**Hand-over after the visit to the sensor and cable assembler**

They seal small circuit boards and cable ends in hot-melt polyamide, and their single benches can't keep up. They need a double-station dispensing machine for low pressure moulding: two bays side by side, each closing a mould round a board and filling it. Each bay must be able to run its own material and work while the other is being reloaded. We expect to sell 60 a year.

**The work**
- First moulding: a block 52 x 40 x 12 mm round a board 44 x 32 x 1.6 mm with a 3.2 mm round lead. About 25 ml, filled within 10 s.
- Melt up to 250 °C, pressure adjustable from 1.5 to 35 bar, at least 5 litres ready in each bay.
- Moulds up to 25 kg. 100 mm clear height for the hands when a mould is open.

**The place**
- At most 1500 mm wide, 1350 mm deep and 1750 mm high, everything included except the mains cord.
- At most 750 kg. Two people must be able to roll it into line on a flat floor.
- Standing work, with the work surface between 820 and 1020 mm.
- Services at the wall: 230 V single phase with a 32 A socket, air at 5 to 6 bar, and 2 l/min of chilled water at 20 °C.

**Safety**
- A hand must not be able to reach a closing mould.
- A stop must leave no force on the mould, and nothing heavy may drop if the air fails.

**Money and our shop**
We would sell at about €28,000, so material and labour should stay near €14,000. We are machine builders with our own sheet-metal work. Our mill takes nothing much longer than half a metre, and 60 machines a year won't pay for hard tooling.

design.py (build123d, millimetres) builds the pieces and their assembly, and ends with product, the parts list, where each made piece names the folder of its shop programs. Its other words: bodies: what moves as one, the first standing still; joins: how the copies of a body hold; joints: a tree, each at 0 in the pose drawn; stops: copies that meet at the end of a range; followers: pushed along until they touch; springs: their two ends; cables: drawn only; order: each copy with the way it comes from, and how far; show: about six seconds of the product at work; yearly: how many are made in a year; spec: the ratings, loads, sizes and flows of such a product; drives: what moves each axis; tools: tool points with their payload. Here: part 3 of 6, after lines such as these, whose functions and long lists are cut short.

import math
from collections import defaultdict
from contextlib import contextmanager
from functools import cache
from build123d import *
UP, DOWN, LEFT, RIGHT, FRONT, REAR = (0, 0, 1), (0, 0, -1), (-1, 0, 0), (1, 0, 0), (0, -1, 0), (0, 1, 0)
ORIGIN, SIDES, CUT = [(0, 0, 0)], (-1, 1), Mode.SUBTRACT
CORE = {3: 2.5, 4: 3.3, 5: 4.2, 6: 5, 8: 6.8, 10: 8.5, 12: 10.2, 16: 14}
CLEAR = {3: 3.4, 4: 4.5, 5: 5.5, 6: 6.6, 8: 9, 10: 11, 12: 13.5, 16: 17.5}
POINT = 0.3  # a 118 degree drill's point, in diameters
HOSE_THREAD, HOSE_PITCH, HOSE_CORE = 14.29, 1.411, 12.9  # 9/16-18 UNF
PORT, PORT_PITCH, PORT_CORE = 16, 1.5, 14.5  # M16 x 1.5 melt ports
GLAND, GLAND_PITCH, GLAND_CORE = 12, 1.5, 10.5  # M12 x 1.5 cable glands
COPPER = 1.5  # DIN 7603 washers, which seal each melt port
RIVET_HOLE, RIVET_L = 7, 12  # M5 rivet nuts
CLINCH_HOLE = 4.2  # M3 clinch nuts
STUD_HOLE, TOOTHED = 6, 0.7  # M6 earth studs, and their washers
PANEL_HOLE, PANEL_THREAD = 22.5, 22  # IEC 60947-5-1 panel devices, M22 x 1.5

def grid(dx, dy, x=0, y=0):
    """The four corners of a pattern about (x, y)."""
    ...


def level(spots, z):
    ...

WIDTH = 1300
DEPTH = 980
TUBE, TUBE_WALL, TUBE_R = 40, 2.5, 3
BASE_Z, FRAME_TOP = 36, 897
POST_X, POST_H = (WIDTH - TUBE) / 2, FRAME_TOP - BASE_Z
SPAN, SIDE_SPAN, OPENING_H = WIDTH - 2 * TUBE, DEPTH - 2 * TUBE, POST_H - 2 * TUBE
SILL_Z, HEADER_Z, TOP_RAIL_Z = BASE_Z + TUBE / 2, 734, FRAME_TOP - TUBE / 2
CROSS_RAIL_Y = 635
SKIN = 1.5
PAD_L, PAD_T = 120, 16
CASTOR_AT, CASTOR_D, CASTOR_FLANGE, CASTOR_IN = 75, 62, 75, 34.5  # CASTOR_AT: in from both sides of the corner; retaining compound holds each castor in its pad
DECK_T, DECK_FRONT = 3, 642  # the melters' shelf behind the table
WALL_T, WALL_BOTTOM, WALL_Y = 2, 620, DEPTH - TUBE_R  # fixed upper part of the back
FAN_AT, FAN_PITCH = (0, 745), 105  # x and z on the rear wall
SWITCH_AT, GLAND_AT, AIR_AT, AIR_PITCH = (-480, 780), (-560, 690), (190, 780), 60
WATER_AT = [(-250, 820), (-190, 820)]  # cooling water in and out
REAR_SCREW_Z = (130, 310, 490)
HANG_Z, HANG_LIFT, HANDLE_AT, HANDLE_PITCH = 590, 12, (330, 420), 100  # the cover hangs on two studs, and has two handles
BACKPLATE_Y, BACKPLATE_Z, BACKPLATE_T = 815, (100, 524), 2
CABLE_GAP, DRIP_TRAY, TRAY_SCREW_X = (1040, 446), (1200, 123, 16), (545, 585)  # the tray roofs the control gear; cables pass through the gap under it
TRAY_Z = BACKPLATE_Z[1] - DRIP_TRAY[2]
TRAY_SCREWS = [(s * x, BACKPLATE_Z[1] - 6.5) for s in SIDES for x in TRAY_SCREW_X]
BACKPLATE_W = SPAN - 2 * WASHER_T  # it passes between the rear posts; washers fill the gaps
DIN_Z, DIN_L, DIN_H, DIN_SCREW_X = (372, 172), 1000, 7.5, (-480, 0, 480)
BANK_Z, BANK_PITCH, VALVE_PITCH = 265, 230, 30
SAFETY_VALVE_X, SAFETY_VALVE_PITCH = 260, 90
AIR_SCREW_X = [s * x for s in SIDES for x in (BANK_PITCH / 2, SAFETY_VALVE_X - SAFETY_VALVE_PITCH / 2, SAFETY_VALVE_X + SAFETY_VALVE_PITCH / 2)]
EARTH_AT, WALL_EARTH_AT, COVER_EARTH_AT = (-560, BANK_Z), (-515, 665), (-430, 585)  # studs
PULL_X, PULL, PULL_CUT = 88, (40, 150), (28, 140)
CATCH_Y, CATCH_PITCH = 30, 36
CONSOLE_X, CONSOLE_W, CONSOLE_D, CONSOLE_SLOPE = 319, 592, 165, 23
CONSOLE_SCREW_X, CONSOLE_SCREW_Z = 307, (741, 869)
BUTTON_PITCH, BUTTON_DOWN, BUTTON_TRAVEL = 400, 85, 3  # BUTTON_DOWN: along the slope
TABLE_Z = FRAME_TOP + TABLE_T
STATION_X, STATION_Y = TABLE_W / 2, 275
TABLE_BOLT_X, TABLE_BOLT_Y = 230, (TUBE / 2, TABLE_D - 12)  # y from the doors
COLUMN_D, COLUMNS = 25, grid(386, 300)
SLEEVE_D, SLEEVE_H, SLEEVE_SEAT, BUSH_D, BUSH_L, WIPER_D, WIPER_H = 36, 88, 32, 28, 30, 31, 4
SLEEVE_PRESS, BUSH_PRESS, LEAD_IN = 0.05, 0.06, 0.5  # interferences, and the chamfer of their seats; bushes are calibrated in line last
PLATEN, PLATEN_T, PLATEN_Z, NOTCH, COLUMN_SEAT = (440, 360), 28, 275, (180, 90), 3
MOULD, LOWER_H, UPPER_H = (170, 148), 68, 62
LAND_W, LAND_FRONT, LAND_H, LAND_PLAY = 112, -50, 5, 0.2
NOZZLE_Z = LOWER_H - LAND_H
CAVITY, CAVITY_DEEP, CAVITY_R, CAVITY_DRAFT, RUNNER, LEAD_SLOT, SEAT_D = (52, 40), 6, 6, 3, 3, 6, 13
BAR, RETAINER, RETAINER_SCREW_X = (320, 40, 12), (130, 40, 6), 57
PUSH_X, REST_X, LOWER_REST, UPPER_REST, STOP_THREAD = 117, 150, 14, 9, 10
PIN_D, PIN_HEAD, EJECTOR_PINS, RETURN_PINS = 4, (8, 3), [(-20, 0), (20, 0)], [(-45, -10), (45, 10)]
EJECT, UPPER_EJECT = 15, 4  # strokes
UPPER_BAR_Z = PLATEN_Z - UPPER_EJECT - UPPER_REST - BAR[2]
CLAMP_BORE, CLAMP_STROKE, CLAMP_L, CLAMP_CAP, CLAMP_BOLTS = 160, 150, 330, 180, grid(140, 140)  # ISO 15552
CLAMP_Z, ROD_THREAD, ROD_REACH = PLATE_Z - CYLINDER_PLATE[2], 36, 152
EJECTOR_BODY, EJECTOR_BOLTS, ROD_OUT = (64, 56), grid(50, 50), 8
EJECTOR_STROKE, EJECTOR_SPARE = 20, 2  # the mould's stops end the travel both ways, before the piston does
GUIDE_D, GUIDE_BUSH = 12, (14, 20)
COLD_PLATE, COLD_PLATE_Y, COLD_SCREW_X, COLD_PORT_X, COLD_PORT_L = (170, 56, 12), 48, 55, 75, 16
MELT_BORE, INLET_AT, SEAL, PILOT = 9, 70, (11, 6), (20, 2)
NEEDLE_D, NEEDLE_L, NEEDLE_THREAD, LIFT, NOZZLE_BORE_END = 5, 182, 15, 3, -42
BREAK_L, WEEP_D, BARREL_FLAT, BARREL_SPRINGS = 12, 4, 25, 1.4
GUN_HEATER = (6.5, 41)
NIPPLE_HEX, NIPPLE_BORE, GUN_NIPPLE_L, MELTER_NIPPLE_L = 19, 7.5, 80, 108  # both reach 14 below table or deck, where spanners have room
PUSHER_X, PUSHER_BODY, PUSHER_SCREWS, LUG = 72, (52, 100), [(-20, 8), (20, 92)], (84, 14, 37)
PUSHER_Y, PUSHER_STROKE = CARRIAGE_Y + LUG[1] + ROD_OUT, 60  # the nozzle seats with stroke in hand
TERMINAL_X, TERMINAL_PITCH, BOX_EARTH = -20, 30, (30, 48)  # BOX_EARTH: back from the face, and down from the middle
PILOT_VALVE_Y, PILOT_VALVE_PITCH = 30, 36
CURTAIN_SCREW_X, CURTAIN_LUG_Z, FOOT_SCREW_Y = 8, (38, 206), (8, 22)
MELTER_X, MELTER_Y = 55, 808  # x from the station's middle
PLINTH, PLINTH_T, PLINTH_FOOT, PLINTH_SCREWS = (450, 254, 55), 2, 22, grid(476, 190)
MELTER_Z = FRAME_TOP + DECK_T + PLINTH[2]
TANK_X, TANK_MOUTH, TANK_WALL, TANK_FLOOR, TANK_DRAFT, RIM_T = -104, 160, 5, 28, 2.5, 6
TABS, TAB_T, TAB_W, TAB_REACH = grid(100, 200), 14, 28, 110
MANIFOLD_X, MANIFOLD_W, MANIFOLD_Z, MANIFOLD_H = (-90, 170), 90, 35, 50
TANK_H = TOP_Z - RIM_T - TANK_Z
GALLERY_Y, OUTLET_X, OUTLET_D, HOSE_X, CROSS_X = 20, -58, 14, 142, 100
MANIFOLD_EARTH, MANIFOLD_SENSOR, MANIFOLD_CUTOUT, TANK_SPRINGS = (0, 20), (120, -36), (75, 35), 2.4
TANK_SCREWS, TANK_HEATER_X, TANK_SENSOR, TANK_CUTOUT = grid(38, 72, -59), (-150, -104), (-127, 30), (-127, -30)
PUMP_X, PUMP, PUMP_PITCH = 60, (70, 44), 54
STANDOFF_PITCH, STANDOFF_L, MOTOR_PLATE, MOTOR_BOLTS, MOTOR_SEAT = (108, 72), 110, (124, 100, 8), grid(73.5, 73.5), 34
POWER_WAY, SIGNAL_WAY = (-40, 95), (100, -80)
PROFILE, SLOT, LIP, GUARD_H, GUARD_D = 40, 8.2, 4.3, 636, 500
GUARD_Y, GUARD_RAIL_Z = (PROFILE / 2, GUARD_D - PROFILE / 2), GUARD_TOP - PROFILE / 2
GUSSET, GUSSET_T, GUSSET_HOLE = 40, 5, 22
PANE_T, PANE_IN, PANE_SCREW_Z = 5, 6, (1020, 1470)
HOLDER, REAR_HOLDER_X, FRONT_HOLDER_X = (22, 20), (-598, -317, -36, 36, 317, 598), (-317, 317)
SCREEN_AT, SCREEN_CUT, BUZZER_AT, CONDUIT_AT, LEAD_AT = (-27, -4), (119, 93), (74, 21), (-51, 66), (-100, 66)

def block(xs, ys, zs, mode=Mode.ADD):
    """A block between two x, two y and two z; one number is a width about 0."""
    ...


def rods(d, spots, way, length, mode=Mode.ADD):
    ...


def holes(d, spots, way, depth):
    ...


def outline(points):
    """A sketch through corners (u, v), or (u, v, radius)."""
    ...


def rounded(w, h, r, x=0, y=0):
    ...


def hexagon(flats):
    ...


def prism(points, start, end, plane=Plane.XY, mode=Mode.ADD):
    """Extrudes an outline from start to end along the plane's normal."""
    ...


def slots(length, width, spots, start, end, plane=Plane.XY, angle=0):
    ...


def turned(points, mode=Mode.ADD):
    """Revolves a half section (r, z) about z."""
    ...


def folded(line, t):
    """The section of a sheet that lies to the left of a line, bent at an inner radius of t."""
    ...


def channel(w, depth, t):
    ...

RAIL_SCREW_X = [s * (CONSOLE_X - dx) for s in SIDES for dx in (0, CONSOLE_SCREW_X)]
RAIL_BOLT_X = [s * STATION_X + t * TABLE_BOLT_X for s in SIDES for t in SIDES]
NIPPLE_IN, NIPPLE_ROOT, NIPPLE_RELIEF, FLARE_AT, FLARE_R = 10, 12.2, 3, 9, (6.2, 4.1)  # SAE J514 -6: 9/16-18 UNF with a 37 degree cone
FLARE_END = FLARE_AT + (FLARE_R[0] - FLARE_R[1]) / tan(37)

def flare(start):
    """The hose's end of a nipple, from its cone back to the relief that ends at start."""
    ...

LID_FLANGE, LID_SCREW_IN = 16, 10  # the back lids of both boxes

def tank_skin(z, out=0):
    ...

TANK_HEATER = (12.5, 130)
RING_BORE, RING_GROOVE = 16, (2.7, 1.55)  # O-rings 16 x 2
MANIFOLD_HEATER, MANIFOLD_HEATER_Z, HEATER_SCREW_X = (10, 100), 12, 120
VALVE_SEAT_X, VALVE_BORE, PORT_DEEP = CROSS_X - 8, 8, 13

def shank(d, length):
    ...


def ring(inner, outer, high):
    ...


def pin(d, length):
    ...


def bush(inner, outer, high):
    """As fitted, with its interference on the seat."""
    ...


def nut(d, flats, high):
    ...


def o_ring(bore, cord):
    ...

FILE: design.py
def make_hose_washer():
    return ring(HOSE_THREAD + 0.2, 19, COPPER)


def make_rivet_nut():
    """Its thin sunk head, and the bulge that setting raises behind the wall, are left out."""
    r = RIVET_HOLE / 2 + 0.02
    with BuildPart() as part:
        turned([(2.5, -RIVET_L), (r - 0.4, -RIVET_L), (r, 0.4 - RIVET_L), (r, 0), (2.9, 0), (2.9, -5), (2.5, -5)])
    return part.part


def make_clinch_nut():
    with BuildPart() as part:
        turned([(1.5, -0.9), (CLINCH_HOLE / 2, -0.9), (CLINCH_HOLE / 2, 0), (3.15, 0), (3.15, 1.5), (1.5, 1.5)])
    return part.part


def make_disc_spring():
    return ring(6.2, 12.5, 1)


def make_manifold_springs():
    # they take up the 0.13 by which the hot manifold outgrows its screws, at about 2 kN
    return ring(8.2, 18, TANK_SPRINGS)


def make_barrel_springs():
    return ring(4.2, 8, BARREL_SPRINGS)


def make_column_bush():
    return bush(COLUMN_D + 0.06, BUSH_D, BUSH_L)


def make_wiper():
    return ring(COLUMN_D, WIPER_D, WIPER_H)


def make_guide_bush():
    return bush(GUIDE_D + 0.05, *GUIDE_BUSH)


def make_stem_seal():
    # drawn solid and as fitted; the spring in it presses its lips on needle and bore
    return bush(NEEDLE_D - 0.04, *SEAL)


def make_piston_ring():
    return o_ring(28.5, 2)


def make_port_ring():
    return o_ring(RING_BORE, 2)


def make_panel_nut():
    return nut(PANEL_THREAD, 27, 5)


def make_foot_nut():
    return nut(16, 24, 8)


def make_jam_nut():
    return nut(ROD_THREAD, 55, 18)


def make_fuse_nut():
    return nut(12, 18, 6)


def make_gland_nut():
    return nut(GLAND, 15, 3)


def make_nut_m3():
    return nut(3, 5.5, 2.4)


def make_nut_m4():
    return nut(4, 7, 3.2)


def make_nut_m5():
    return nut(5, 8, 4.7)


def make_nut_m6():
    return nut(6, 10, 5.2)


def make_earth_stud():
    return pin(STUD_HOLE, 20)


def ejector_pin(length):
    """Ground to length at fitting."""
    with BuildPart() as part:
        rods(PIN_HEAD[0], ORIGIN, UP, PIN_HEAD[1])
        rods(PIN_D, ORIGIN, UP, length)
    return part.part


LOWER_PIN_L = NOZZLE_Z - LOWER_REST - BAR[2]
UPPER_PIN_L = UPPER_BAR_Z + UPPER_EJECT - (PLATEN_Z - UPPER_H - LAND_H)


def make_lower_ejector_pin():
    return ejector_pin(LOWER_PIN_L - CAVITY_DEEP)


def make_lower_return_pin():
    return ejector_pin(LOWER_PIN_L)


def make_upper_ejector_pin():
    return ejector_pin(UPPER_PIN_L - CAVITY_DEEP)


def make_upper_return_pin():
    return ejector_pin(UPPER_PIN_L)


def stop_pin(high):
    with BuildPart() as part:
        turned([*shank(8, STOP_THREAD), (8, 0), (8, high - 0.5), (7.5, high), (0, high)])
        for s in SIDES:  # flats for a 14 mm spanner
            block((s * 7, s * 9), 16, (high - 6, high), CUT)
    return part.part


def make_lower_stop_pin():
    return stop_pin(LOWER_REST)


def make_upper_stop_pin():
    return stop_pin(UPPER_REST)


FOOT_H = 8


def make_foot():
    """Screwed up by 4, it sets the machine on its castors."""
    with BuildPart() as part:
        turned([(0, 0), (12, 0), (15, 3), (15, FOOT_H), (8, FOOT_H), (8, 69), (7, 70), (0, 70)])
        for s in SIDES:
            block((s * 12, s * 15), 30, (3, FOOT_H), CUT)
    return part.part


BALL_D, BALL_Z = 45, 3.5  # from the pad's lower face


def make_castor():
    with BuildPart() as part:
        turned([(0, -7), (26, -7), (CASTOR_FLANGE / 2, -4), (CASTOR_FLANGE / 2, 0), (CASTOR_D / 2, 0), (CASTOR_D / 2, CASTOR_IN - 1), (CASTOR_D / 2 - 1, CASTOR_IN), (0, CASTOR_IN)])
        with Locations((0, 0, BALL_Z)):
            Sphere(BALL_D / 2 + 0.05, mode=CUT)
    return part.part


def make_castor_ball():
    with BuildPart() as part:
        Sphere(BALL_D / 2)
    return part.part


def make_door_catch():
    with BuildPart() as part:
        block((0, 4), 16, CATCH_PITCH + 12)
        block((0, 21), 16, 20)
        block((8, 21), (SKIN - CATCH_Y, 0), 20)
        holes(CLEAR[5], [(0, 0, s * CATCH_PITCH / 2) for s in SIDES], RIGHT, 4)
    return part.part


PULL_SLOT, PULL_DEEP, PULL_SCREWS = (124, 19), 18, [(0, -66.5), (0, 66.5)]
PULL_POCKET = 32  # wider than the slot, so that fingers hook behind the frame


def make_pull_frame():
    with BuildPart() as part:
        loft([outline(rounded(*PULL, 0)), Plane.XY.offset(-5) * outline(rounded(PULL[0] - 16, PULL[1] - 18, 0))])
        prism(rounded(PULL_CUT[0] - 0.4, PULL_CUT[1] - 0.4, 3), 0, SKIN)
        rods(6, level(PULL_SCREWS, 0), UP, 8)
        holes(3, level(PULL_SCREWS, 0), UP, 8)
        slots(*PULL_SLOT, [(0, 0)], -5, SKIN, angle=90)
    return part.part


def make_pull_cup():
    with BuildPart() as part:
        prism(rounded(PULL[0] - 2, PULL[1] - 2, 3), SKIN, PULL_DEEP)
        slots(PULL_SLOT[0] + 0.5, PULL_POCKET, [(0, 0)], SKIN, PULL_DEEP - 2, angle=90)
        holes(6.2, level(PULL_SCREWS, 0), UP, 8)
        holes(CLEAR[3], level(PULL_SCREWS, 0), UP, PULL_DEEP)
    return part.part


def make_cover_handle():
    """z stands out from the cover."""
    with BuildPart() as part:
        prism(folded([(-HANDLE_PITCH / 2 - 5, 0), (-HANDLE_PITCH / 2 - 5, 42), (HANDLE_PITCH / 2 + 5, 42), (HANDLE_PITCH / 2 + 5, 0)][::-1], 10), -6, 6, Plane.XZ)
        holes(5, [(s * HANDLE_PITCH / 2, 0, 0) for s in SIDES], UP, 12)
    return part.part


def make_hanging_stud():
    with BuildPart() as part:
        turned([*shank(5, 12), (3, 0), (3, SKIN + 0.5), (5, SKIN + 0.5), (5, SKIN + 3), (4, SKIN + 4), (0, SKIN + 4)])
        prism(hexagon(3), SKIN + 1, SKIN + 4, mode=CUT)
    return part.part


def button_bezel(d, high):
    """The plunger's collar runs in the room inside."""
    with BuildPart() as part:
        turned([(0, -14), (PANEL_THREAD / 2, -14), (PANEL_THREAD / 2, 0), (d / 2, 0), (d / 2, high - 1), (d / 2 - 1, high), (5.05, high), (5.05, 6),
                (7.05, 6), (7.05, 4 - BUTTON_TRAVEL), (0, 4 - BUTTON_TRAVEL)])
    return part.part


def button_cap(crown):
    with BuildPart() as part:
        turned([(0, 4), (7, 4), (7, 6), (5, 6), (5, crown[0][1]), *crown])
    return part.part


def make_start_bezel():
    return button_bezel(50, 15)


def make_start_cap():
    return button_cap([(24, 18.5), (24, 23, 3), (10, 26, 40), (0, 26)])


def make_stop_bezel():
    return button_bezel(31, 14)


def make_stop_cap():
    return button_cap([(13, 18), (20, 23), (20, 32, 4), (11, 34), (10, 33), (0, 33)])


def make_contact_block():
    with BuildPart() as part:
        block(40, 30, (0, 36))
        holes(PANEL_THREAD, ORIGIN, UP, 15)
    return part.part


def cylinder_rod(bore, rod_d, piston, reach):
    """A piston between two heights, and its rod out to reach."""
    rods(bore - 0.1, [(0, 0, piston[0])], UP, piston[1] - piston[0])
    rods(rod_d - 0.1, [(0, 0, min(reach, piston[0]))], UP, abs(reach - piston[0]))


CLAMP_END, CLAMP_PISTON, CLAMP_PORT_Z, PORT_G34 = 55, 70, (-28, 28 - CLAMP_L), 26.44


def make_clamp_cylinder():
    """ISO 15552, hung by its rear cap."""
    with BuildPart() as part:
        for top in (0, CLAMP_END - CLAMP_L):
            prism(rounded(CLAMP_CAP, CLAMP_CAP, 16), top - CLAMP_END, top)
        rods(CLAMP_BORE + 10, ORIGIN, DOWN, CLAMP_L)
        rods(16, level(CLAMP_BOLTS, 0), DOWN, CLAMP_L)
        rods(65, ORIGIN, DOWN, CLAMP_L + 50)
        holes(CLAMP_BORE, [(0, 0, -CLAMP_END)], DOWN, CLAMP_STROKE + CLAMP_PISTON)
        holes(40, [(0, 0, -CLAMP_END)], DOWN, CLAMP_L)
        holes(16, level(CLAMP_BOLTS, 0), DOWN, 28)
        holes(PORT_G34, [(0, CLAMP_CAP / 2, z) for z in CLAMP_PORT_Z], FRONT, 18)
    return part.part


def make_clamp_piston():
    with BuildPart() as part:
        cylinder_rod(CLAMP_BORE, 40, (-CLAMP_END - CLAMP_PISTON, -CLAMP_END), -CLAMP_L - 80)
        rods(ROD_THREAD, [(0, 0, -CLAMP_L)], DOWN, ROD_REACH)
    return part.part


def make_check_valve():
    with BuildPart() as part:
        turned([*shank(PORT_G34, 14), (18, 0), (18, 40), (10, 40), (10, 56), (0, 56)])
    return part.part


def make_speed_control():
    """Its banjo swivels; the tube leaves toward +x."""
    with BuildPart() as part:
        turned([*shank(PORT_G34, 14), (18, 0), (18, 34), (6, 34), (6, 42), (0, 42)])
        rods(20, [(0, 0, 20)], RIGHT, 44)
    return part.part


SWITCH, EJECTOR_SWITCHES, SLIDE_SWITCH_Z = (4, 18), [(-16, 20), (16, 35)], (29, 79)  # side and length; each lies beside the piston at one end of its travel


def make_slot_switch():
    with BuildPart() as part:
        block(SWITCH[0], SWITCH[0], SWITCH[1])
    return part.part

def make_cold_plate():
    """Its tube lies inside."""
    with BuildPart() as part:
        block(*COLD_PLATE[:2], (-COLD_PLATE[2], 0))
        rods(14, [(s * COLD_PORT_X, 0, -COLD_PLATE[2]) for s in SIDES], DOWN, COLD_PORT_L)
        holes(CLEAR[5], [(s * COLD_SCREW_X, 0, 0) for s in SIDES], DOWN, COLD_PLATE[2])
    return part.part


def make_water_port():
    with BuildPart() as part:
        turned([*shank(PANEL_THREAD, 16), (8, 0), (8, 26), (0, 26)])
        prism(hexagon(27), 0, 6)
        holes(6, [(0, 0, -16)], UP, 42)
    return part.part


def make_reed_switch():
    """Clips on a tie rod of 16; x points away from the tube."""
    with BuildPart() as part:
        block((-10, 16), 28, 24)
        holes(16, [(0, 0, -12)], UP, 24)
        block((-10, 0), 16, 24, CUT)
    return part.part


def make_ejector_cylinder():
    side, high = EJECTOR_BODY
    with BuildPart() as part:
        prism(rounded(side, side, 3), 0, high)
        rods(12, [(0, side / 2, z) for z in (12, 44)], REAR, 16)
        for x, z in EJECTOR_SWITCHES:
            block((x - SWITCH[0] / 2, x + SWITCH[0] / 2), (side / 2 - SWITCH[0], side), (0, high), CUT)
        holes(50, [(0, 0, 10)], UP, 15 + EJECTOR_STROKE)
        holes(20, [(0, 0, 10)], UP, high)
        holes(CLEAR[6], level(EJECTOR_BOLTS, 0), UP, high)
    return part.part


def make_ejector_piston():
    with BuildPart() as part:
        cylinder_rod(50, 20, (10 + EJECTOR_SPARE, 25 + EJECTOR_SPARE), EJECTOR_BODY[1] + ROD_OUT)
        holes(10, [(0, 0, EJECTOR_BODY[1] + ROD_OUT)], DOWN, 17)
    return part.part


PUSHER_PORTS = (12, 80)


def make_slide_cylinder():
    """z runs to the rear from its front face, y is down."""
    side, long = PUSHER_BODY
    with BuildPart() as part:
        prism(rounded(side, side, 2), 0, long)
        rods(11, [(0, -side / 2, z) for z in PUSHER_PORTS], FRONT, 18)
        block((side / 2 - SWITCH[0], side), SWITCH[0], (12, long - 12), CUT)
        holes(40, [(0, 0, 12)], UP, PUSHER_STROKE + 14)
        holes(16, ORIGIN, UP, 20)
        holes(CLEAR[5], [(x, -side / 2, z) for x, z in PUSHER_SCREWS], REAR, side)
    return part.part


def make_slide_piston():
    with BuildPart() as part:
        cylinder_rod(40, 16, (12 + PUSHER_STROKE, 26 + PUSHER_STROKE), -ROD_OUT)
        holes(8, [(0, 0, -ROD_OUT)], UP, 14)
    return part.part


def make_gun_heater():
    return pin(GUN_HEATER[0] - 0.03, GUN_HEATER[1])


def screw_in_sensor(thread_l, high):
    with BuildPart() as part:
        turned([*shank(6, thread_l), (3, high), (0, high)])
        prism(hexagon(10), 0, 6)
    return part.part


SENSOR_H = 12


def make_gun_sensor():
    return screw_in_sensor(8, SENSOR_H)


def make_manifold_sensor():
    return screw_in_sensor(8, SENSOR_H)


LEAD_GLAND_L = 18


def make_lead_gland():
    with BuildPart() as part:
        turned([*shank(GLAND, 7), (6.5, 0), (6.5, LEAD_GLAND_L - 2), (5, LEAD_GLAND_L), (0, LEAD_GLAND_L)])
        prism(hexagon(14), 0, 4)
        prism(hexagon(14), 8, 14)
        holes(6, [(0, 0, -7)], UP, 7 + LEAD_GLAND_L)
    return part.part


def make_tank_heater():
    return pin(TANK_HEATER[0] - 0.03, TANK_HEATER[1])


def make_manifold_heater():
    return pin(MANIFOLD_HEATER[0] - 0.03, MANIFOLD_HEATER[1])


def make_air_fitting():
    with BuildPart() as part:
        turned([(1, -5), (2.5, -5), (2.5, 0), (4.5, 0), (4.5, 14), (1, 14)])
    return part.part


HOSE_NUT_L, HOSE_STEM_D, HOSE_STEM_BEND, CUFF_D, CUFF_L = 18, 14, 25, 44, 48
HOSE_KNEE, HOSE_SPLAY, HOSE_REACH = 26, 20, 56  # the ends are bent apart, so that the hose hangs on more than its least radius
HOSE_MOUTH = Pos(0, 0, HOSE_KNEE) * Rot(0, HOSE_SPLAY, 0) * Pos(0, 0, HOSE_REACH)  # where the hose leaves its end


def make_hose_end():
    """Its swivel nut begins at z = 0, and draws the hose's seat on to the nipple's cone. Its stem is bent toward +x."""
    with BuildPart() as cuff:
        turned([(0, -CUFF_L), (CUFF_D / 2 - 4, -CUFF_L), (CUFF_D / 2, 6 - CUFF_L), (CUFF_D / 2, 0), (0, 0)])
    with BuildLine() as stem:
        FilletPolyline((0, 0, 0), (0, 0, HOSE_KNEE), HOSE_MOUTH.position, radius=HOSE_STEM_BEND)
    with BuildPart() as part:
        prism(hexagon(NIPPLE_HEX), 0, HOSE_NUT_L)
        with BuildSketch():
            Circle(HOSE_STEM_D / 2)
        sweep(path=stem.line)
        add(HOSE_MOUTH * cuff.part)
        turned([(0, 0), (HOSE_THREAD / 2, 0), (HOSE_THREAD / 2, FLARE_AT), *flare(0)[1::-1], (0, FLARE_END)], CUT)
        with BuildSketch():
            Circle(NIPPLE_BORE / 2)
        sweep(path=stem.line, mode=CUT)
    return part.part


def make_pilot_valve():
    with BuildPart() as part:
        block(62, 18, (0, 10))
        holes(CLEAR[3], [(s * PILOT_VALVE_PITCH / 2, 0, 0) for s in SIDES], UP, 10)
    return part.part


def make_regulator():
    with BuildPart() as part:
        prism(rounded(42, 43, 3, 0, 21.5), -18, 18, Plane.XZ)
        rods(PANEL_THREAD, ORIGIN, DOWN, 12)
        holes(32, [(0, -18, 20)], REAR, 2)  # the gauge's dial
    return part.part


FUSE_BODY = (12, 30)


def make_fuse_holder():
    with BuildPart() as part:
        turned([*shank(*FUSE_BODY), (7.5, 0), (7.5, 7), (6, 9), (0, 9)])
    return part.part


def make_terminal_block():
    with BuildPart() as part:
        block(24, 42, (0, 6))
        block(24, 20, (0, 20))
        holes(CLEAR[3], [(0, s * TERMINAL_PITCH / 2, 0) for s in SIDES], UP, 6)
    return part.part


def make_light_curtain():
    """y runs from the post's back; it looks toward +x."""
    pitch = CURTAIN_LUG_Z[1] - CURTAIN_LUG_Z[0]
    with BuildPart() as part:
        block((-6, 18), (0, 24), pitch - 16)
        block(14, (0, 3), pitch + 14)
        block((18, 19), (6, 18), pitch - 30)
        holes(CLEAR[3], [(0, 0, s * pitch / 2) for s in SIDES], REAR, 3)
    return part.part


def make_tank_jacket():
    with BuildPart() as part:
        for out, mode in ((14, Mode.ADD), (0, CUT)):
            loft([tank_skin(z, out) for z in (0, TANK_H - TAB_T)], mode=mode)
        holes(18, level(TABS, TANK_H - TAB_T), DOWN, 16)
        holes(16, [(x - TANK_X, 0, TANK_FLOOR / 2) for x in TANK_HEATER_X], REAR, TANK_MOUTH)
    return part.part


def make_strainer():
    with BuildPart() as part:  # it lifts out for cleaning; its mesh is left out
        turned([(6, -10), (OUTLET_D / 2 - 0.5, -10), (OUTLET_D / 2 - 0.1, -9), (OUTLET_D / 2 - 0.1, 0), (10, 0), (10, 20), (9, 20), (9, 1), (6, 1)])
    return part.part


def make_tank_sensor():
    return screw_in_sensor(10, 24)


def make_cutout():
    with BuildPart() as part:
        turned([*shank(6, 8), (8, 0), (8, 18), (0, 18)])
    return part.part


PORT_THREAD, STEM, STEM_END, KNOB_ON = 11, 10, 55, 13  # the stems end inside the shell, which comes off past them
PORT_HEAD = [(PORT / 2, -PORT_THREAD), (PORT / 2, COPPER), (10.5, COPPER), (10.5, COPPER + 4), (0, COPPER + 4)]


def make_port_plug():
    with BuildPart() as part:
        turned([(0, -PORT_THREAD), *PORT_HEAD])
        prism(hexagon(8), -3, COPPER + 4, mode=CUT)
    return part.part


POPPET_D, POPPET_END, POPPET_LIFT, SPINDLE_TRAVEL = 10, 4, 2, 2  # the spindle goes this far each way, at 1 a turn
POPPET_SEAT = VALVE_SEAT_X - MANIFOLD_X[1] - POINT * (PORT_CORE - VALVE_BORE)


def make_pressure_valve():
    """The cartridge's body, tightened by a hexagon of its own. The spring between poppet and spindle and their seals are inside it."""
    with BuildPart() as part:
        turned([(0, -40), (6.5, -40), (6.5, -PORT_THREAD), *PORT_HEAD[:2], (9, COPPER), (9, 35), (0, 35)])
        prism(hexagon(22), COPPER, 12)
        holes(POPPET_D + 0.05, [(0, 0, -40)], UP, 40 + POPPET_END + POPPET_LIFT)
        holes(8, ORIGIN, UP, 12)
        holes(10, [(0, 0, 12)], UP, 23)  # M10 x 1
        holes(13.2, [(0, 0, 28 - SPINDLE_TRAVEL)], UP, 2 + 2 * SPINDLE_TRAVEL)
    return part.part


def make_valve_poppet():
    """Shuts on the manifold's seat. The melt lifts it by the ring between seat and stem, 28 mm2: the spring gives 4 to 99 N for 1.5 to 35 bar."""
    r = VALVE_BORE / 2
    with BuildPart() as part:
        turned([(0, POPPET_SEAT - 1.5), (r - 1.5, POPPET_SEAT - 1.5), (POPPET_D / 2, POPPET_SEAT + POPPET_D / 2 - r), (POPPET_D / 2, POPPET_END), (0, POPPET_END)])
    return part.part


def make_valve_spindle():
    """Sets the spring; its collar ends its travel both ways."""
    with BuildPart() as part:
        turned([(0, 16), (5, 16), (5, 28), (6.5, 28), (6.5, 30), (4.95, 30), (4.95, 38), (0, 38)])
        prism(hexagon(STEM), 38, STEM_END)
    return part.part


TRANSDUCER_L = 60


def make_pressure_sensor():
    """Its neck keeps the heat from its bridge."""
    with BuildPart() as part:
        turned([(0, -PORT_THREAD), *PORT_HEAD[:2], (4, COPPER), (4, 36), (10, 36), (10, TRANSDUCER_L), (0, TRANSDUCER_L)])
        prism(hexagon(22), COPPER, 10)
    return part.part


def make_melt_filter():
    """Melt passes inward through the sleeve, under the collar that closes the gallery, and out to the hose port. The mesh is left out."""
    tip, collar, r = PUMP_X + 8 - MANIFOLD_X[1], (HOSE_X - 22 - MANIFOLD_X[1], HOSE_X - 12 - MANIFOLD_X[1]), PORT_CORE / 2 - 0.03
    with BuildPart() as part:
        turned([(4, tip), (5, tip), (5, collar[0]), (r, collar[0]), (r, collar[1]), (5, collar[1]), (5, -PORT_THREAD), *PORT_HEAD, (0, -18), (4, -18)])
        holes(6, [(-5, 0, HOSE_X - MANIFOLD_X[1])], RIGHT, 10)
        prism(hexagon(STEM), COPPER, STEM_END)
    return part.part


def push_knob(d, high):
    with BuildPart() as part:
        turned([(0, STEM_END - KNOB_ON), (9, STEM_END - KNOB_ON), (9, 68), (d / 2, 68), (d / 2, 65 + high), (d / 2 - 3, 68 + high), (0, 68 + high)])
        prism(hexagon(STEM), 0, STEM_END, mode=CUT)
    return part.part


def make_valve_knob():
    return push_knob(30, 18)


def make_filter_cap():
    return push_knob(44, 27)


PUMP_SHAFT, MOTOR_SHAFT, COUPLING_Z, COUPLING_D = (12, 66), (15, 35), (48, 101), 45
COUPLING_SCREWS = [(PUMP_SHAFT[0] / 2 - 1, 57), (MOTOR_SHAFT[0] / 2 - 1, 92)]  # where they meet the flats
MOTOR_Z = STANDOFF_L + MOTOR_PLATE[2]  # above the manifold


def make_pump():
    with BuildPart() as part:
        prism(rounded(PUMP[0], PUMP[0], 4), 0, PUMP[1])
        holes(CLEAR[6], level(grid(PUMP_PITCH, PUMP_PITCH), 0), UP, PUMP[1])
        holes(12, [(0, s * GALLERY_Y, 0) for s in SIDES], UP, 14)
        block(10, 2 * GALLERY_Y, (5, 13), CUT)  # the gears' chamber
        holes(24.1, [(0, 0, 20)], UP, 12.1)
        holes(PUMP_SHAFT[0] + 0.05, [(0, 0, 20)], UP, PUMP[1])
    return part.part


def flatted(d, zs, mode=Mode.ADD):
    """A shaft end with a flat of 1."""
    with BuildSketch(Plane.XY.offset(zs[0])) as end:
        Circle(d / 2)
        split(bisect_by=Plane.YZ.offset(d / 2 - 1), keep=Keep.BOTTOM)
    extrude(end.sketch, zs[1] - zs[0], UP, mode=mode)


def make_pump_shaft():
    with BuildPart() as part:
        rods(24, [(0, 0, 20.05)], UP, 12)
        rods(PUMP_SHAFT[0], [(0, 0, 21)], UP, COUPLING_Z[0] - 21)
        flatted(PUMP_SHAFT[0], (COUPLING_Z[0], PUMP_SHAFT[1]))
    return part.part


def make_coupling():
    """Its disc slides between the shafts' ends and takes 1.5 of offset; pump and motor plate may stand 0.6 apart. Hubs and disc are drawn as one."""
    with BuildPart() as part:
        rods(COUPLING_D, [(0, 0, COUPLING_Z[0])], UP, COUPLING_Z[1] - COUPLING_Z[0])
        turned(rounded(2, MOTOR_Z - MOTOR_SHAFT[1] - PUMP_SHAFT[1], 0, COUPLING_D / 2, sum(COUPLING_Z) / 2), CUT)
        holes(MOTOR_SHAFT[0] + 1, [(0, 0, PUMP_SHAFT[1])], UP, MOTOR_Z - MOTOR_SHAFT[1] - PUMP_SHAFT[1])
        flatted(PUMP_SHAFT[0], (COUPLING_Z[0], PUMP_SHAFT[1]), CUT)
        flatted(MOTOR_SHAFT[0], (MOTOR_Z - MOTOR_SHAFT[1], COUPLING_Z[1]), CUT)
        holes(5, [(0, 0, z) for x, z in COUPLING_SCREWS], RIGHT, COUPLING_D)
    return part.part


def make_gearmotor():
    with BuildPart() as part:
        prism(rounded(90, 90, 6), 0, 75)
        turned([(0, -3), (MOTOR_SEAT / 2 - 0.02, -3), (MOTOR_SEAT / 2 - 0.02, 0), (44, 0), (44, 150), (45, 150), (45, 180), (40, 185), (0, 185)])
        block((40, 72), 56, (90, 146))
        holes(6, level(MOTOR_BOLTS, 0), UP, 16)
        holes(30.1, [(0, 0, 10)], UP, 20.1)
        holes(MOTOR_SHAFT[0] + 0.05, [(0, 0, -3)], UP, 14)
    return part.part


def make_motor_shaft():
    with BuildPart() as part:
        rods(30, [(0, 0, 10.05)], UP, 20)
        rods(MOTOR_SHAFT[0], [(0, 0, -7)], UP, 18)
        flatted(MOTOR_SHAFT[0], (-MOTOR_SHAFT[1], -7))
    return part.part


def make_standoff():
    with BuildPart() as part:
        prism(hexagon(10), 0, STANDOFF_L)
        rods(6, ORIGIN, DOWN, 10)
        holes(6, [(0, 0, STANDOFF_L)], DOWN, 15)
    return part.part


KNUCKLE_D, HINGE_L = 5, 120


def make_fixed_leaf():
    """The origin is on the pin."""
    with BuildPart() as part:
        for s in SIDES:
            rods(KNUCKLE_D, [(0, s * HINGE_L / 2, 0)], (0, -s, 0), 30)
            block((0, 4), (s * HINGE_L / 2, s * (HINGE_L / 2 - 30)), (-KNUCKLE_D / 2, -1.3))
        rods(2.4, [(0, -HINGE_L / 2, 0)], REAR, HINGE_L)
        block((3, 20), HINGE_L, (-KNUCKLE_D / 2, -1.3))
    return part.part


def make_moving_leaf():
    with BuildPart() as part:
        rods(KNUCKLE_D, [(0, 30.1 - HINGE_L / 2, 0)], REAR, HINGE_L - 60.2)
        block((-4, 0), HINGE_L - 60.2, (-KNUCKLE_D / 2, -1.3))
        block((-20, -3), HINGE_L, (-KNUCKLE_D / 2, -1.3))
        holes(2.5, [(0, -HINGE_L / 2, 0)], REAR, HINGE_L)
    return part.part


KNOB = (54, 33)


def make_lid_knob():
    d, high = KNOB
    with BuildPart() as part:
        turned([(0, 0), (14, 0), (14, 19, 4), (d / 2, 23), (d / 2, high - 4, 3), (14, high), (0, high)])
        with PolarLocations(d / 2 + 5, 7):
            Cylinder(8, 2 * high + 2, mode=CUT)
        holes(6, ORIGIN, UP, 14)
    return part.part


def make_hose_socket():
    with BuildPart() as part:
        turned([*shank(PANEL_THREAD, 14), (14, 0), (14, 20), (9, 26), (0, 26)])
        prism(rounded(42, 30, 2, 0, 2), 0, 3)
    return part.part


def slot_foot(long):
    """Fills an 8 mm slot whose mouth is at z = 0."""
    block(long, SLOT - 0.4, (-LIP, -0.8))
    block(long, 16, (-LIP - 4.5, -LIP))


def make_slot_nut():
    with BuildPart() as part:
        slot_foot(16)
        holes(6, ORIGIN, DOWN, 10)
    return part.part


def make_gusset():
    """Its legs lie along x and z."""
    with BuildPart() as part:
        prism([(0, 0), (GUSSET, 0), (GUSSET, GUSSET_T), (GUSSET_T, GUSSET), (0, GUSSET)], -14, 14, Plane.XZ)
        block((GUSSET_T, GUSSET), 22, (GUSSET_T, GUSSET), CUT)
        holes(CLEAR[6], [(GUSSET_HOLE, 0, 0)], UP, GUSSET_T)
        holes(CLEAR[6], [(0, 0, GUSSET_HOLE)], RIGHT, GUSSET_T)
    return part.part


def make_pane_holder():
    top = PROFILE / 2 - PANE_T
    with BuildPart() as part:
        prism([(-PROFILE / 2, 0), (top, 0), (top, HOLDER[1]), (-PROFILE / 2, HOLDER[1], 6)], -HOLDER[0] / 2, HOLDER[0] / 2, Plane.YZ)
        block(HOLDER[0], SLOT - 0.4, (-1, 0))
        slot_foot(HOLDER[0])
        holes(5, [(0, top, HOLDER[1] / 2)], FRONT, 12)
    return part.part


def make_post_cap():
    with BuildPart() as part:
        prism(rounded(PROFILE, PROFILE, 3), 0, 4)
        rods(CORE[8] + BUSH_PRESS, ORIGIN, DOWN, 10)
    return part.part


GLASS, SCREEN_D, YOKE_SCREWS = (105, 68, 0, 0, 4), 32, [(0, -30), (0, 30)]


def make_screen():
    with BuildPart() as part:
        prism(rounded(128, 108, 2), 0, 5)
        prism(rounded(SCREEN_CUT[0] - 0.6, SCREEN_CUT[1] - 0.6, 1), -SCREEN_D, 0)
        prism(rounded(*GLASS), 3, 5, mode=CUT)
        holes(4, level(YOKE_SCREWS, -SCREEN_D), UP, 9)
    return part.part


def make_screen_yoke():
    """Its legs bear on the back of the panel."""
    with BuildPart() as part:
        prism(channel(SCREEN_CUT[1] + 10, SCREEN_D, SKIN), -12, 12, Plane.YZ)
        holes(CLEAR[4], level(YOKE_SCREWS, 0), UP, SKIN)
    return part.part


def make_screen_glass():
    with BuildPart() as part:
        prism(rounded(*GLASS), 3, 4)
    return part.part


def make_buzzer():
    with BuildPart() as part:
        turned([*shank(PANEL_THREAD, 36), (15, 0), (15, 6), (13, 8), (11, 8), (11, 5), (0, 5)])
        holes(1.5, [(8 * math.cos(k * math.pi / 4), 8 * math.sin(k * math.pi / 4), 5) for k in range(8)], DOWN, 3)
    return part.part


def make_din_rail():
    """EN 60715, 35 x 7.5."""
    with BuildPart() as part:
        half = [(12.5, 1), (12.5, DIN_H), (17.5, DIN_H), (17.5, DIN_H - 1), (13.5, DIN_H - 1), (13.5, 0)]
        prism(half + [(-y, z) for y, z in half[::-1]], -DIN_L / 2, DIN_L / 2, Plane.YZ)
        holes(CLEAR[5], [(x, 0, 0) for x in DIN_SCREW_X], UP, 1)
    return part.part


# What clips on the rails: width, height, depth, rail, places in x
MODULES = {"Terminal strip": (160, 50, 45, 0, (-410,)), "Breaker bank": (108, 84, 70, 0, (-240,)), "Contactor": (45, 84, 92, 0, (-130,)),
           "Power supply": (40, 125, 114, 0, (-60,)), "PLC": (180, 100, 80, 0, (90,)), "Safety relay": (45, 100, 114, 0, (240, 300)),
           "Heat relay": (45, 100, 110, 1, (-448, -396, -344, -292, 292, 344, 396, 448)), "Motor controller": (70, 120, 110, 1, (-220, 220)), "Fuse bank": (175, 80, 66, 1, (0,))}


def din_module(name):
    w, h, deep = MODULES[name][:3]
    with BuildPart() as part:
        block(w, h, (-3, deep - 18))
        block(w, h / 2, (0, deep))
        block(w, 35, (-3, 0), CUT)
    return part.part


def make_terminal_strip():
    return din_module("Terminal strip")


def make_breaker_bank():
    return din_module("Breaker bank")


def make_fuse_bank():
    return din_module("Fuse bank")


def make_contactor():
    return din_module("Contactor")


def make_power_supply():
    return din_module("Power supply")


def make_plc():
    return din_module("PLC")


def make_safety_relay():
    return din_module("Safety relay")


def make_heat_relay():
    return din_module("Heat relay")


def make_motor_controller():
    return din_module("Motor controller")


def make_valve_bank():
    with BuildPart() as part:
        block(BANK_PITCH + 20, 80, (0, 25))
        for k in range(6):
            x = (k - 2.5) * VALVE_PITCH
            block((x - 13, x + 13), (-70, 40), (25, 62))
        holes(CLEAR[5], [(s * BANK_PITCH / 2, 0, 0) for s in SIDES], UP, 25)
    return part.part


def make_safety_valve():
    """Two spools in series, each with a switch that shows where it stands."""
    with BuildPart() as part:
        block(SAFETY_VALVE_PITCH + 20, 60, (0, 25))
        for s in SIDES:
            block((s * 1, s * 34), (-40, 80), (0, 70))
        rods(26, [(17, -40, 35)], FRONT, 50)  # silencer
        holes(CLEAR[5], [(s * SAFETY_VALVE_PITCH / 2, 0, 0) for s in SIDES], UP, 25)
    return part.part


def make_air_unit():
    with BuildPart() as part:
        block(AIR_PITCH + 16, 30, (0, 3))
        block(44, 44, (0, 62))
        rods(38, [(0, 0, 36)], FRONT, 120)
        rods(32, [(0, 0, 36)], REAR, 66)
        rods(36, [(0, 0, 62)], UP, 12)
        rods(14, [(0, 0, 36)], RIGHT, 50)
        rods(18, ORIGIN, DOWN, 16)
        holes(CLEAR[5], [(s * AIR_PITCH / 2, 0, 0) for s in SIDES], UP, 3)
    return part.part


FAN_T = 38


def make_fan():
    with BuildPart() as part:
        prism(rounded(120, 120, 6), 0, FAN_T)
        holes(114, ORIGIN, UP, FAN_T)
        rods(44, ORIGIN, UP, 34)
        block(116, 5, (0, 4))
        block(5, 116, (0, 4))
        holes(CLEAR[4], level(grid(FAN_PITCH, FAN_PITCH), 0), UP, FAN_T)
    return part.part


def make_main_switch():
    with BuildPart() as part:
        prism(rounded(64, 64, 5), 0, 10)
        rods(50, ORIGIN, UP, 18)
        block(12, 54, (10, 34))
        rods(PANEL_THREAD, ORIGIN, DOWN, 14)
    return part.part


def make_switch_block():
    with BuildPart() as part:
        block(56, 76, (0, 66))
        holes(PANEL_THREAD, ORIGIN, UP, 15)
    return part.part


PLUG_AT, PLUG_D, PLUG_L = (-380, 1030), 66, 150  # IEC 60309, 32 A


def make_mains_plug():
    with BuildPart() as part:
        turned([(0, 0), (11, 0), (16, 26), (PLUG_D / 2, 60), (PLUG_D / 2, 104), (28.5, 104), (28.5, PLUG_L), (26, PLUG_L), (26, 110), (0, 110)])
        rods(6, [(15 * math.cos(a), 15 * math.sin(a), 110) for a in (0, 2 * math.pi / 3, -2 * math.pi / 3)], UP, 36)
    return part.part


def make_cord_gland():
    with BuildPart() as part:
        turned([*shank(PANEL_THREAD, 12), (12, 0), (12, 22), (8, 27), (0, 27)])
        prism(hexagon(27), 0, 6)
        holes(13, [(0, 0, -12)], UP, 40)
    return part.part


# ---- Where each copy goes, in the order of assembly. Set screws, and all screws on moving or hot parts, go in with a thread locker for their heat
PLACES, BODIES, JOINS, STEPS, SCREWS = defaultdict(list), defaultdict(list, frame=[]), [], [[]], {}
JOINTS, STOPS, DRIVES, SPRINGS, FOLLOWERS, TOOLS, CABLES, WASHERED = [], [], [], [], [], [], [], {}
HERE, BACKWARD, FORWARD = Location(), Rot(-90, 0, 0), Rot(90, 0, 0)  # a piece's z to the rear, or to the front
NAME = {-1: "left", 1: "right"}


def where(frame, *point):
    return [round(v, 3) for v in (frame * Pos(*point)).position]


def aim(at, way, along=None):
    """Places a part whose -z points along way."""
    return Plane(at, x_dir=along, z_dir=-Vector(way)).location


def copy_of(piece, place, body):
    PLACES[piece].append(place)
    BODIES[body].append(f"{piece}-{len(PLACES[piece])}")
    return BODIES[body][-1]


def step(names, side, travel):
    """travel: how far out on that side, or a list of straight moves."""
    way = {"path": [list(move) for move in travel]} if isinstance(travel, list) else {"from": [round(v, 6) for v in Vector(side)], "travel": travel}
    STEPS[-1].append({"put": list(names), **way})


def put(piece, places, side=UP, travel=60, body="frame"):
    """One step: a copy at one place, or a list of copies at a list of places. They come from that side."""
    names = [copy_of(piece, place, body) for place in (places if isinstance(places, list) else [places])]
    step(names, side, travel)
    return names if isinstance(places, list) else names[0]


def unit(side, travel, *parts):
    """The parts (piece, place, body) of one bought unit go in together."""
    names = [copy_of(*part) for part in parts]
    step(names, side, travel)
    return names


@contextmanager
def group(name, side, travel):
    """Built aside, then put in as one."""
    STEPS.append([])
    yield
    steps = STEPS.pop()
    STEPS[-1].append({"group": name, "steps": steps})
    step(["@" + name], side, travel)


def screws(kind, d, length, spots, way, body="frame", frame=HERE, travel=None):
    """Drives screws along way; their heads bear at the spots."""
    piece = f"{kind} screw M{d}x{length}"
    SCREWS[piece] = {"bought": f"{dict(Cap='ISO4762', Button='ISO7380', Set='ISO4026')[kind]} M{d}x{length}"}
    return put(piece, [aim((frame * Pos(*at)).position, way) for at in spots], -Vector(way), travel or length + 2, body)


def washered_screws(d, length, spots, way, frame=HERE):
    """For a grip of less than the screw's diameter; their lock washers bear at the spots."""
    piece = f"Button screw M{d}x{length} with lock washer"
    WASHERED[piece] = (d, length)
    put(piece, [aim((frame * Pos(*at)).position, way) for at in spots], -Vector(way), length + 2)


def join(how, copies, *others):
    JOINS.extend([copy, other, how] for copy in (copies if isinstance(copies, list) else [copies]) for other in others)


def joint(name, kind, on, at, axis, limits=None, **more):
    """The joint and the body that it moves have one name."""
    JOINTS.append({"name": name, "type": kind, "on": on, "moves": name, "at": at, "axis": list(axis), **({"range": limits} if limits else {}), **more})


def stop(name, at, a, b):
    STOPS.append({"joint": name, "at": at, "between": [a, b]})


def earth_stud(at, sheet, t):
    """at: on the sheet's far face, with z through it. The paint is masked round it."""
    out = Plane(at).z_dir
    join("press", put("Earth stud", at, -out, 25), sheet)
    put("Toothed washer", at * Pos(0, 0, t), out, 25)
    put("Nut M6", at * Pos(0, 0, t + TOOTHED), out, 25)


def earth_screw(frame, at, way, body="frame"):
    put("Toothed washer", aim((frame * Pos(*at)).position, way), -Vector(way), 5, body)
    screws("Button", 6, 8, [Vector(at) - Vector(way) * TOOTHED], way, body, frame)


def clinch_nuts(at, lid, box, screw_x, sides=SIDES):
    """In the flanges of a back lid."""
    for s in sides:
        inward = Plane(at).y_dir * -s
        join("press", put("Clinch nut", [aim((at * Pos(x, s * (box[1] / 2 - 2 * SKIN), LID_SCREW_IN)).position, -inward) for x in screw_x], inward, 5), lid)


def fan_screws(at, t):
    """at: on the wall's outer face, with z outward."""
    out, corners = Plane(at).z_dir, grid(FAN_PITCH, FAN_PITCH)
    screws("Button", 4, 45, level(corners, 0), -out, frame=at)
    put("Nut M4", [at * Pos(x, y, -t - FAN_T - 3.2) for x, y in corners], -out, 8)


def weld_frame():
    """MIG welded, the skins stitched in, then powder coated as one."""
    mid, front, rear = BASE_Z + POST_H / 2, TUBE / 2, DEPTH - TUBE / 2
    left = put("Front post", Pos(-POST_X, front, mid))
    sill = put("Sill", Pos(0, front, SILL_Z), RIGHT)
    mullion = put("Mullion", Pos(0, front, (SILL_Z + HEADER_Z) / 2))
    header = put("Header", Pos(0, front, HEADER_Z), FRONT)
    stub = put("Stub", Pos(0, front, (HEADER_Z + TOP_RAIL_Z) / 2))
    top = put("Top rail", Pos(0, front, TOP_RAIL_Z))
    fronts = [left, put("Front post", Pos(POST_X, front, mid) * Rot(0, 0, 180), RIGHT)]
    lower = put("Lower side rail", [Pos(s * POST_X, DEPTH / 2, SILL_Z) for s in SIDES], REAR)
    upper = put("Upper side rail", [Pos(s * POST_X, DEPTH / 2, TOP_RAIL_Z) * Rot(0, 180 * (s < 0), 0) for s in SIDES], REAR)
    rears = put("Rear post", [Pos(s * POST_X, rear, mid) * Rot(0, 0, 90 * (s > 0)) for s in SIDES], REAR)
    rails = put("Rear rail", [Pos(0, rear, z) for z in (SILL_Z, TOP_RAIL_Z)], REAR)
    cross = put("Cross rail", Pos(0, CROSS_RAIL_Y, TOP_RAIL_Z))
    join("weld", [sill, header, top], *fronts)
    join("weld", mullion, sill, header)
    join("weld", stub, header, top)
    join("weld", rails, *rears)
    join("weld", cross, *upper)
    for rail, spots in ((top, [(x, TABLE_BOLT_Y[0]) for x in RAIL_BOLT_X]), (cross, [(x, TABLE_BOLT_Y[1]) for x in RAIL_BOLT_X]), *zip(upper, ([(s * POST_X, GUARD_Y[1])] for s in SIDES))):
        join("weld", put("Crush tube", [Pos(x, y, FRAME_TOP - TUBE) for x, y in spots]), rail)
    # the floor goes in from below, before the pads close the corners
    join("weld", put("Floor", Pos(0, DEPTH / 2, SILL_Z + TUBE / 2 - TUBE_R - SKIN), DOWN), sill, rails[0], *lower)
    for k, s in enumerate(SIDES):
        join("weld", [lower[k], upper[k]], fronts[k], rears[k])
        for y, rail, turn in ((0, sill, 45 + 45 * s), (DEPTH, rails[0], 45 + 135 * s)):
            join("weld", put("Corner pad", Pos(s * WIDTH / 2, y, BASE_Z) * Rot(0, 0, turn), DOWN), rail, lower[k])
    for k, s in enumerate(SIDES):
        panel = put("Side panel", Pos(s * (WIDTH / 2 - TUBE_R), DEPTH / 2, mid) * Rot(0, -90 * s, 0), (s, 0, 0))
        join("weld", panel, fronts[k], rears[k], lower[k], upper[k])
    join("weld", put("Rear wall", Pos(0, WALL_Y, WALL_BOTTOM) * FORWARD, REAR), *rears, rails[1])
    deck = put("Deck", Pos(0, MELTER_Y, FRAME_TOP))
    join("weld", deck, cross, rails[1], *upper)

    def rivet_nuts(wall, spots, way):
        join("crimp", put("Rivet nut", [aim(at, way) for at in spots], -Vector(way), RIVET_L + 2), wall)

    for rail, z in zip((header, top), CONSOLE_SCREW_Z):
        rivet_nuts(rail, [(x, 0, z) for x in RAIL_SCREW_X], REAR)
    for k, s in enumerate(SIDES):
        rivet_nuts(fronts[k], [(s * (CONSOLE_X + CONSOLE_SCREW_X), 0, z) for z in CONSOLE_SCREW_Z], REAR)
        rivet_nuts(mullion, [(s * TUBE / 2, CATCH_Y, (SILL_Z + HEADER_Z + t * CATCH_PITCH) / 2) for t in SIDES], (-s, 0, 0))
        rivet_nuts(rears[k], [(s * POST_X, DEPTH, z) for z in (*REAR_SCREW_Z, HANG_Z)], FRONT)
        rivet_nuts(rears[k], [(s * SPAN / 2, rear, z) for z in REAR_SCREW_Z], (s, 0, 0))
        middle = s * STATION_X + MELTER_X
        rivet_nuts(deck, [(middle + x, MELTER_Y + y, FRAME_TOP + DECK_T) for x, y in PLINTH_SCREWS], DOWN)
        put("Deck grommet", [Pos(middle + x, MELTER_Y + y, FRAME_TOP) for x, y in (POWER_WAY, SIGNAL_WAY)], UP, 10)


def fit_feet():
    corners = grid(2 * POST_X, DEPTH - TUBE, 0, DEPTH / 2)
    castors = grid(WIDTH - 2 * CASTOR_AT, DEPTH - 2 * CASTOR_AT, 0, DEPTH / 2)
    for k, (x, y) in enumerate(corners):
        with group(f"foot {k + 1}", DOWN, 55):
            put("Foot", Pos(x, y, 0))
            put("Foot nut", Pos(x, y, BASE_Z - PAD_T - 8), UP, 62)
        at, name = Pos(*castors[k], BASE_Z - PAD_T), f"castor {k + 1}"
        castor, ball = unit(DOWN, 40, ("Castor", at, "frame"), ("Castor ball", at * Pos(0, 0, BALL_Z), name))
        join("glue", castor, f"Corner pad-{k + 1}")
        joint(name, "ball", "frame", where(at, 0, 0, BALL_Z), UP, slack=True)

def fit_controls():
    face = BACKPLATE_Y + BACKPLATE_T
    with group("controls", REAR, 260):
        plate = put("Backplate", Pos(0, BACKPLATE_Y, sum(BACKPLATE_Z) / 2) * BACKWARD)
        earth_stud(Pos(EARTH_AT[0], BACKPLATE_Y, EARTH_AT[1]) * BACKWARD, plate, BACKPLATE_T)
        rails = put("DIN rail", [Pos(0, face, z) * BACKWARD for z in DIN_Z], REAR)
        washered_screws(5, 10, [(x, face + 1, z) for x in DIN_SCREW_X for z in DIN_Z], FRONT)
        put("Nut M5", [Pos(x, BACKPLATE_Y, z) * FORWARD for x in DIN_SCREW_X for z in DIN_Z], FRONT, 12)
        for name, (*size, rail, xs) in MODULES.items():
            join("clamp", put(name, [Pos(x, face + DIN_H, DIN_Z[rail]) * BACKWARD for x in xs], REAR, 20), rails[rail])
        put("Valve bank", Pos(0, BACKPLATE_Y, BANK_Z) * FORWARD, FRONT)
        put("Safety valve", [Pos(s * SAFETY_VALVE_X, BACKPLATE_Y, BANK_Z) * FORWARD for s in SIDES], FRONT)
        screws("Cap", 5, 35, [(x, BACKPLATE_Y - 25, BANK_Z) for x in AIR_SCREW_X], REAR)
        put("Nut M5", [Pos(x, face, BANK_Z) * BACKWARD for x in AIR_SCREW_X], REAR, 12)
        put("Drip tray", Pos(0, face + DRIP_TRAY[1] / 2, TRAY_Z), UP, 20)
        screws("Button", 4, 8, [(x, BACKPLATE_Y, z) for x, z in TRAY_SCREWS], REAR)
        put("Nut M4", [Pos(x, face + SKIN, z) * BACKWARD for x, z in TRAY_SCREWS], REAR, 8)
    for s in SIDES:
        put("Washer", [aim((s * SPAN / 2, DEPTH - TUBE / 2, z), (s, 0, 0)) for z in REAR_SCREW_Z], REAR, 30)
        screws("Button", 5, 16, [(s * (BACKPLATE_W / 2 - BACKPLATE_T), DEPTH - TUBE / 2, z) for z in REAR_SCREW_Z], (s, 0, 0))


def fit_rear_wall():
    under_wall = [(0, -100, 0), (0, 0, -300), (0, 200, 0)]
    outside = lambda x, z: Pos(x, WALL_Y, z) * BACKWARD * Rot(0, 0, 180)
    inside = lambda x, z: Pos(x, WALL_Y - WALL_T, z) * FORWARD
    put("Fan", inside(*FAN_AT), FRONT, under_wall)
    fan_screws(outside(*FAN_AT), WALL_T)
    earth_stud(Pos(WALL_EARTH_AT[0], WALL_Y, WALL_EARTH_AT[1]) * FORWARD, "Rear wall-1", WALL_T)
    put("Main switch", outside(*SWITCH_AT), REAR, 20)
    put("Switch block", inside(*SWITCH_AT), FRONT, under_wall)
    put("Cord gland", outside(*GLAND_AT), REAR, 20)
    put("Panel nut", inside(*GLAND_AT), FRONT, 20)
    put("Water port", [outside(*at) for at in WATER_AT], REAR, 20)
    put("Panel nut", [inside(*at) for at in WATER_AT], FRONT, 20)
    put("Air unit", outside(*AIR_AT), REAR, 20)
    screws("Button", 5, 12, [(AIR_AT[0] + s * AIR_PITCH / 2, WALL_Y + 3, AIR_AT[1]) for s in SIDES], FRONT)
    put("Nut M5", [inside(AIR_AT[0] + s * AIR_PITCH / 2, AIR_AT[1]) for s in SIDES], FRONT, under_wall)


def station_frame(side):
    return Pos(side * STATION_X, STATION_Y, TABLE_Z)


def melter_frame(side):
    return Pos(side * STATION_X + MELTER_X, MELTER_Y, MELTER_Z)
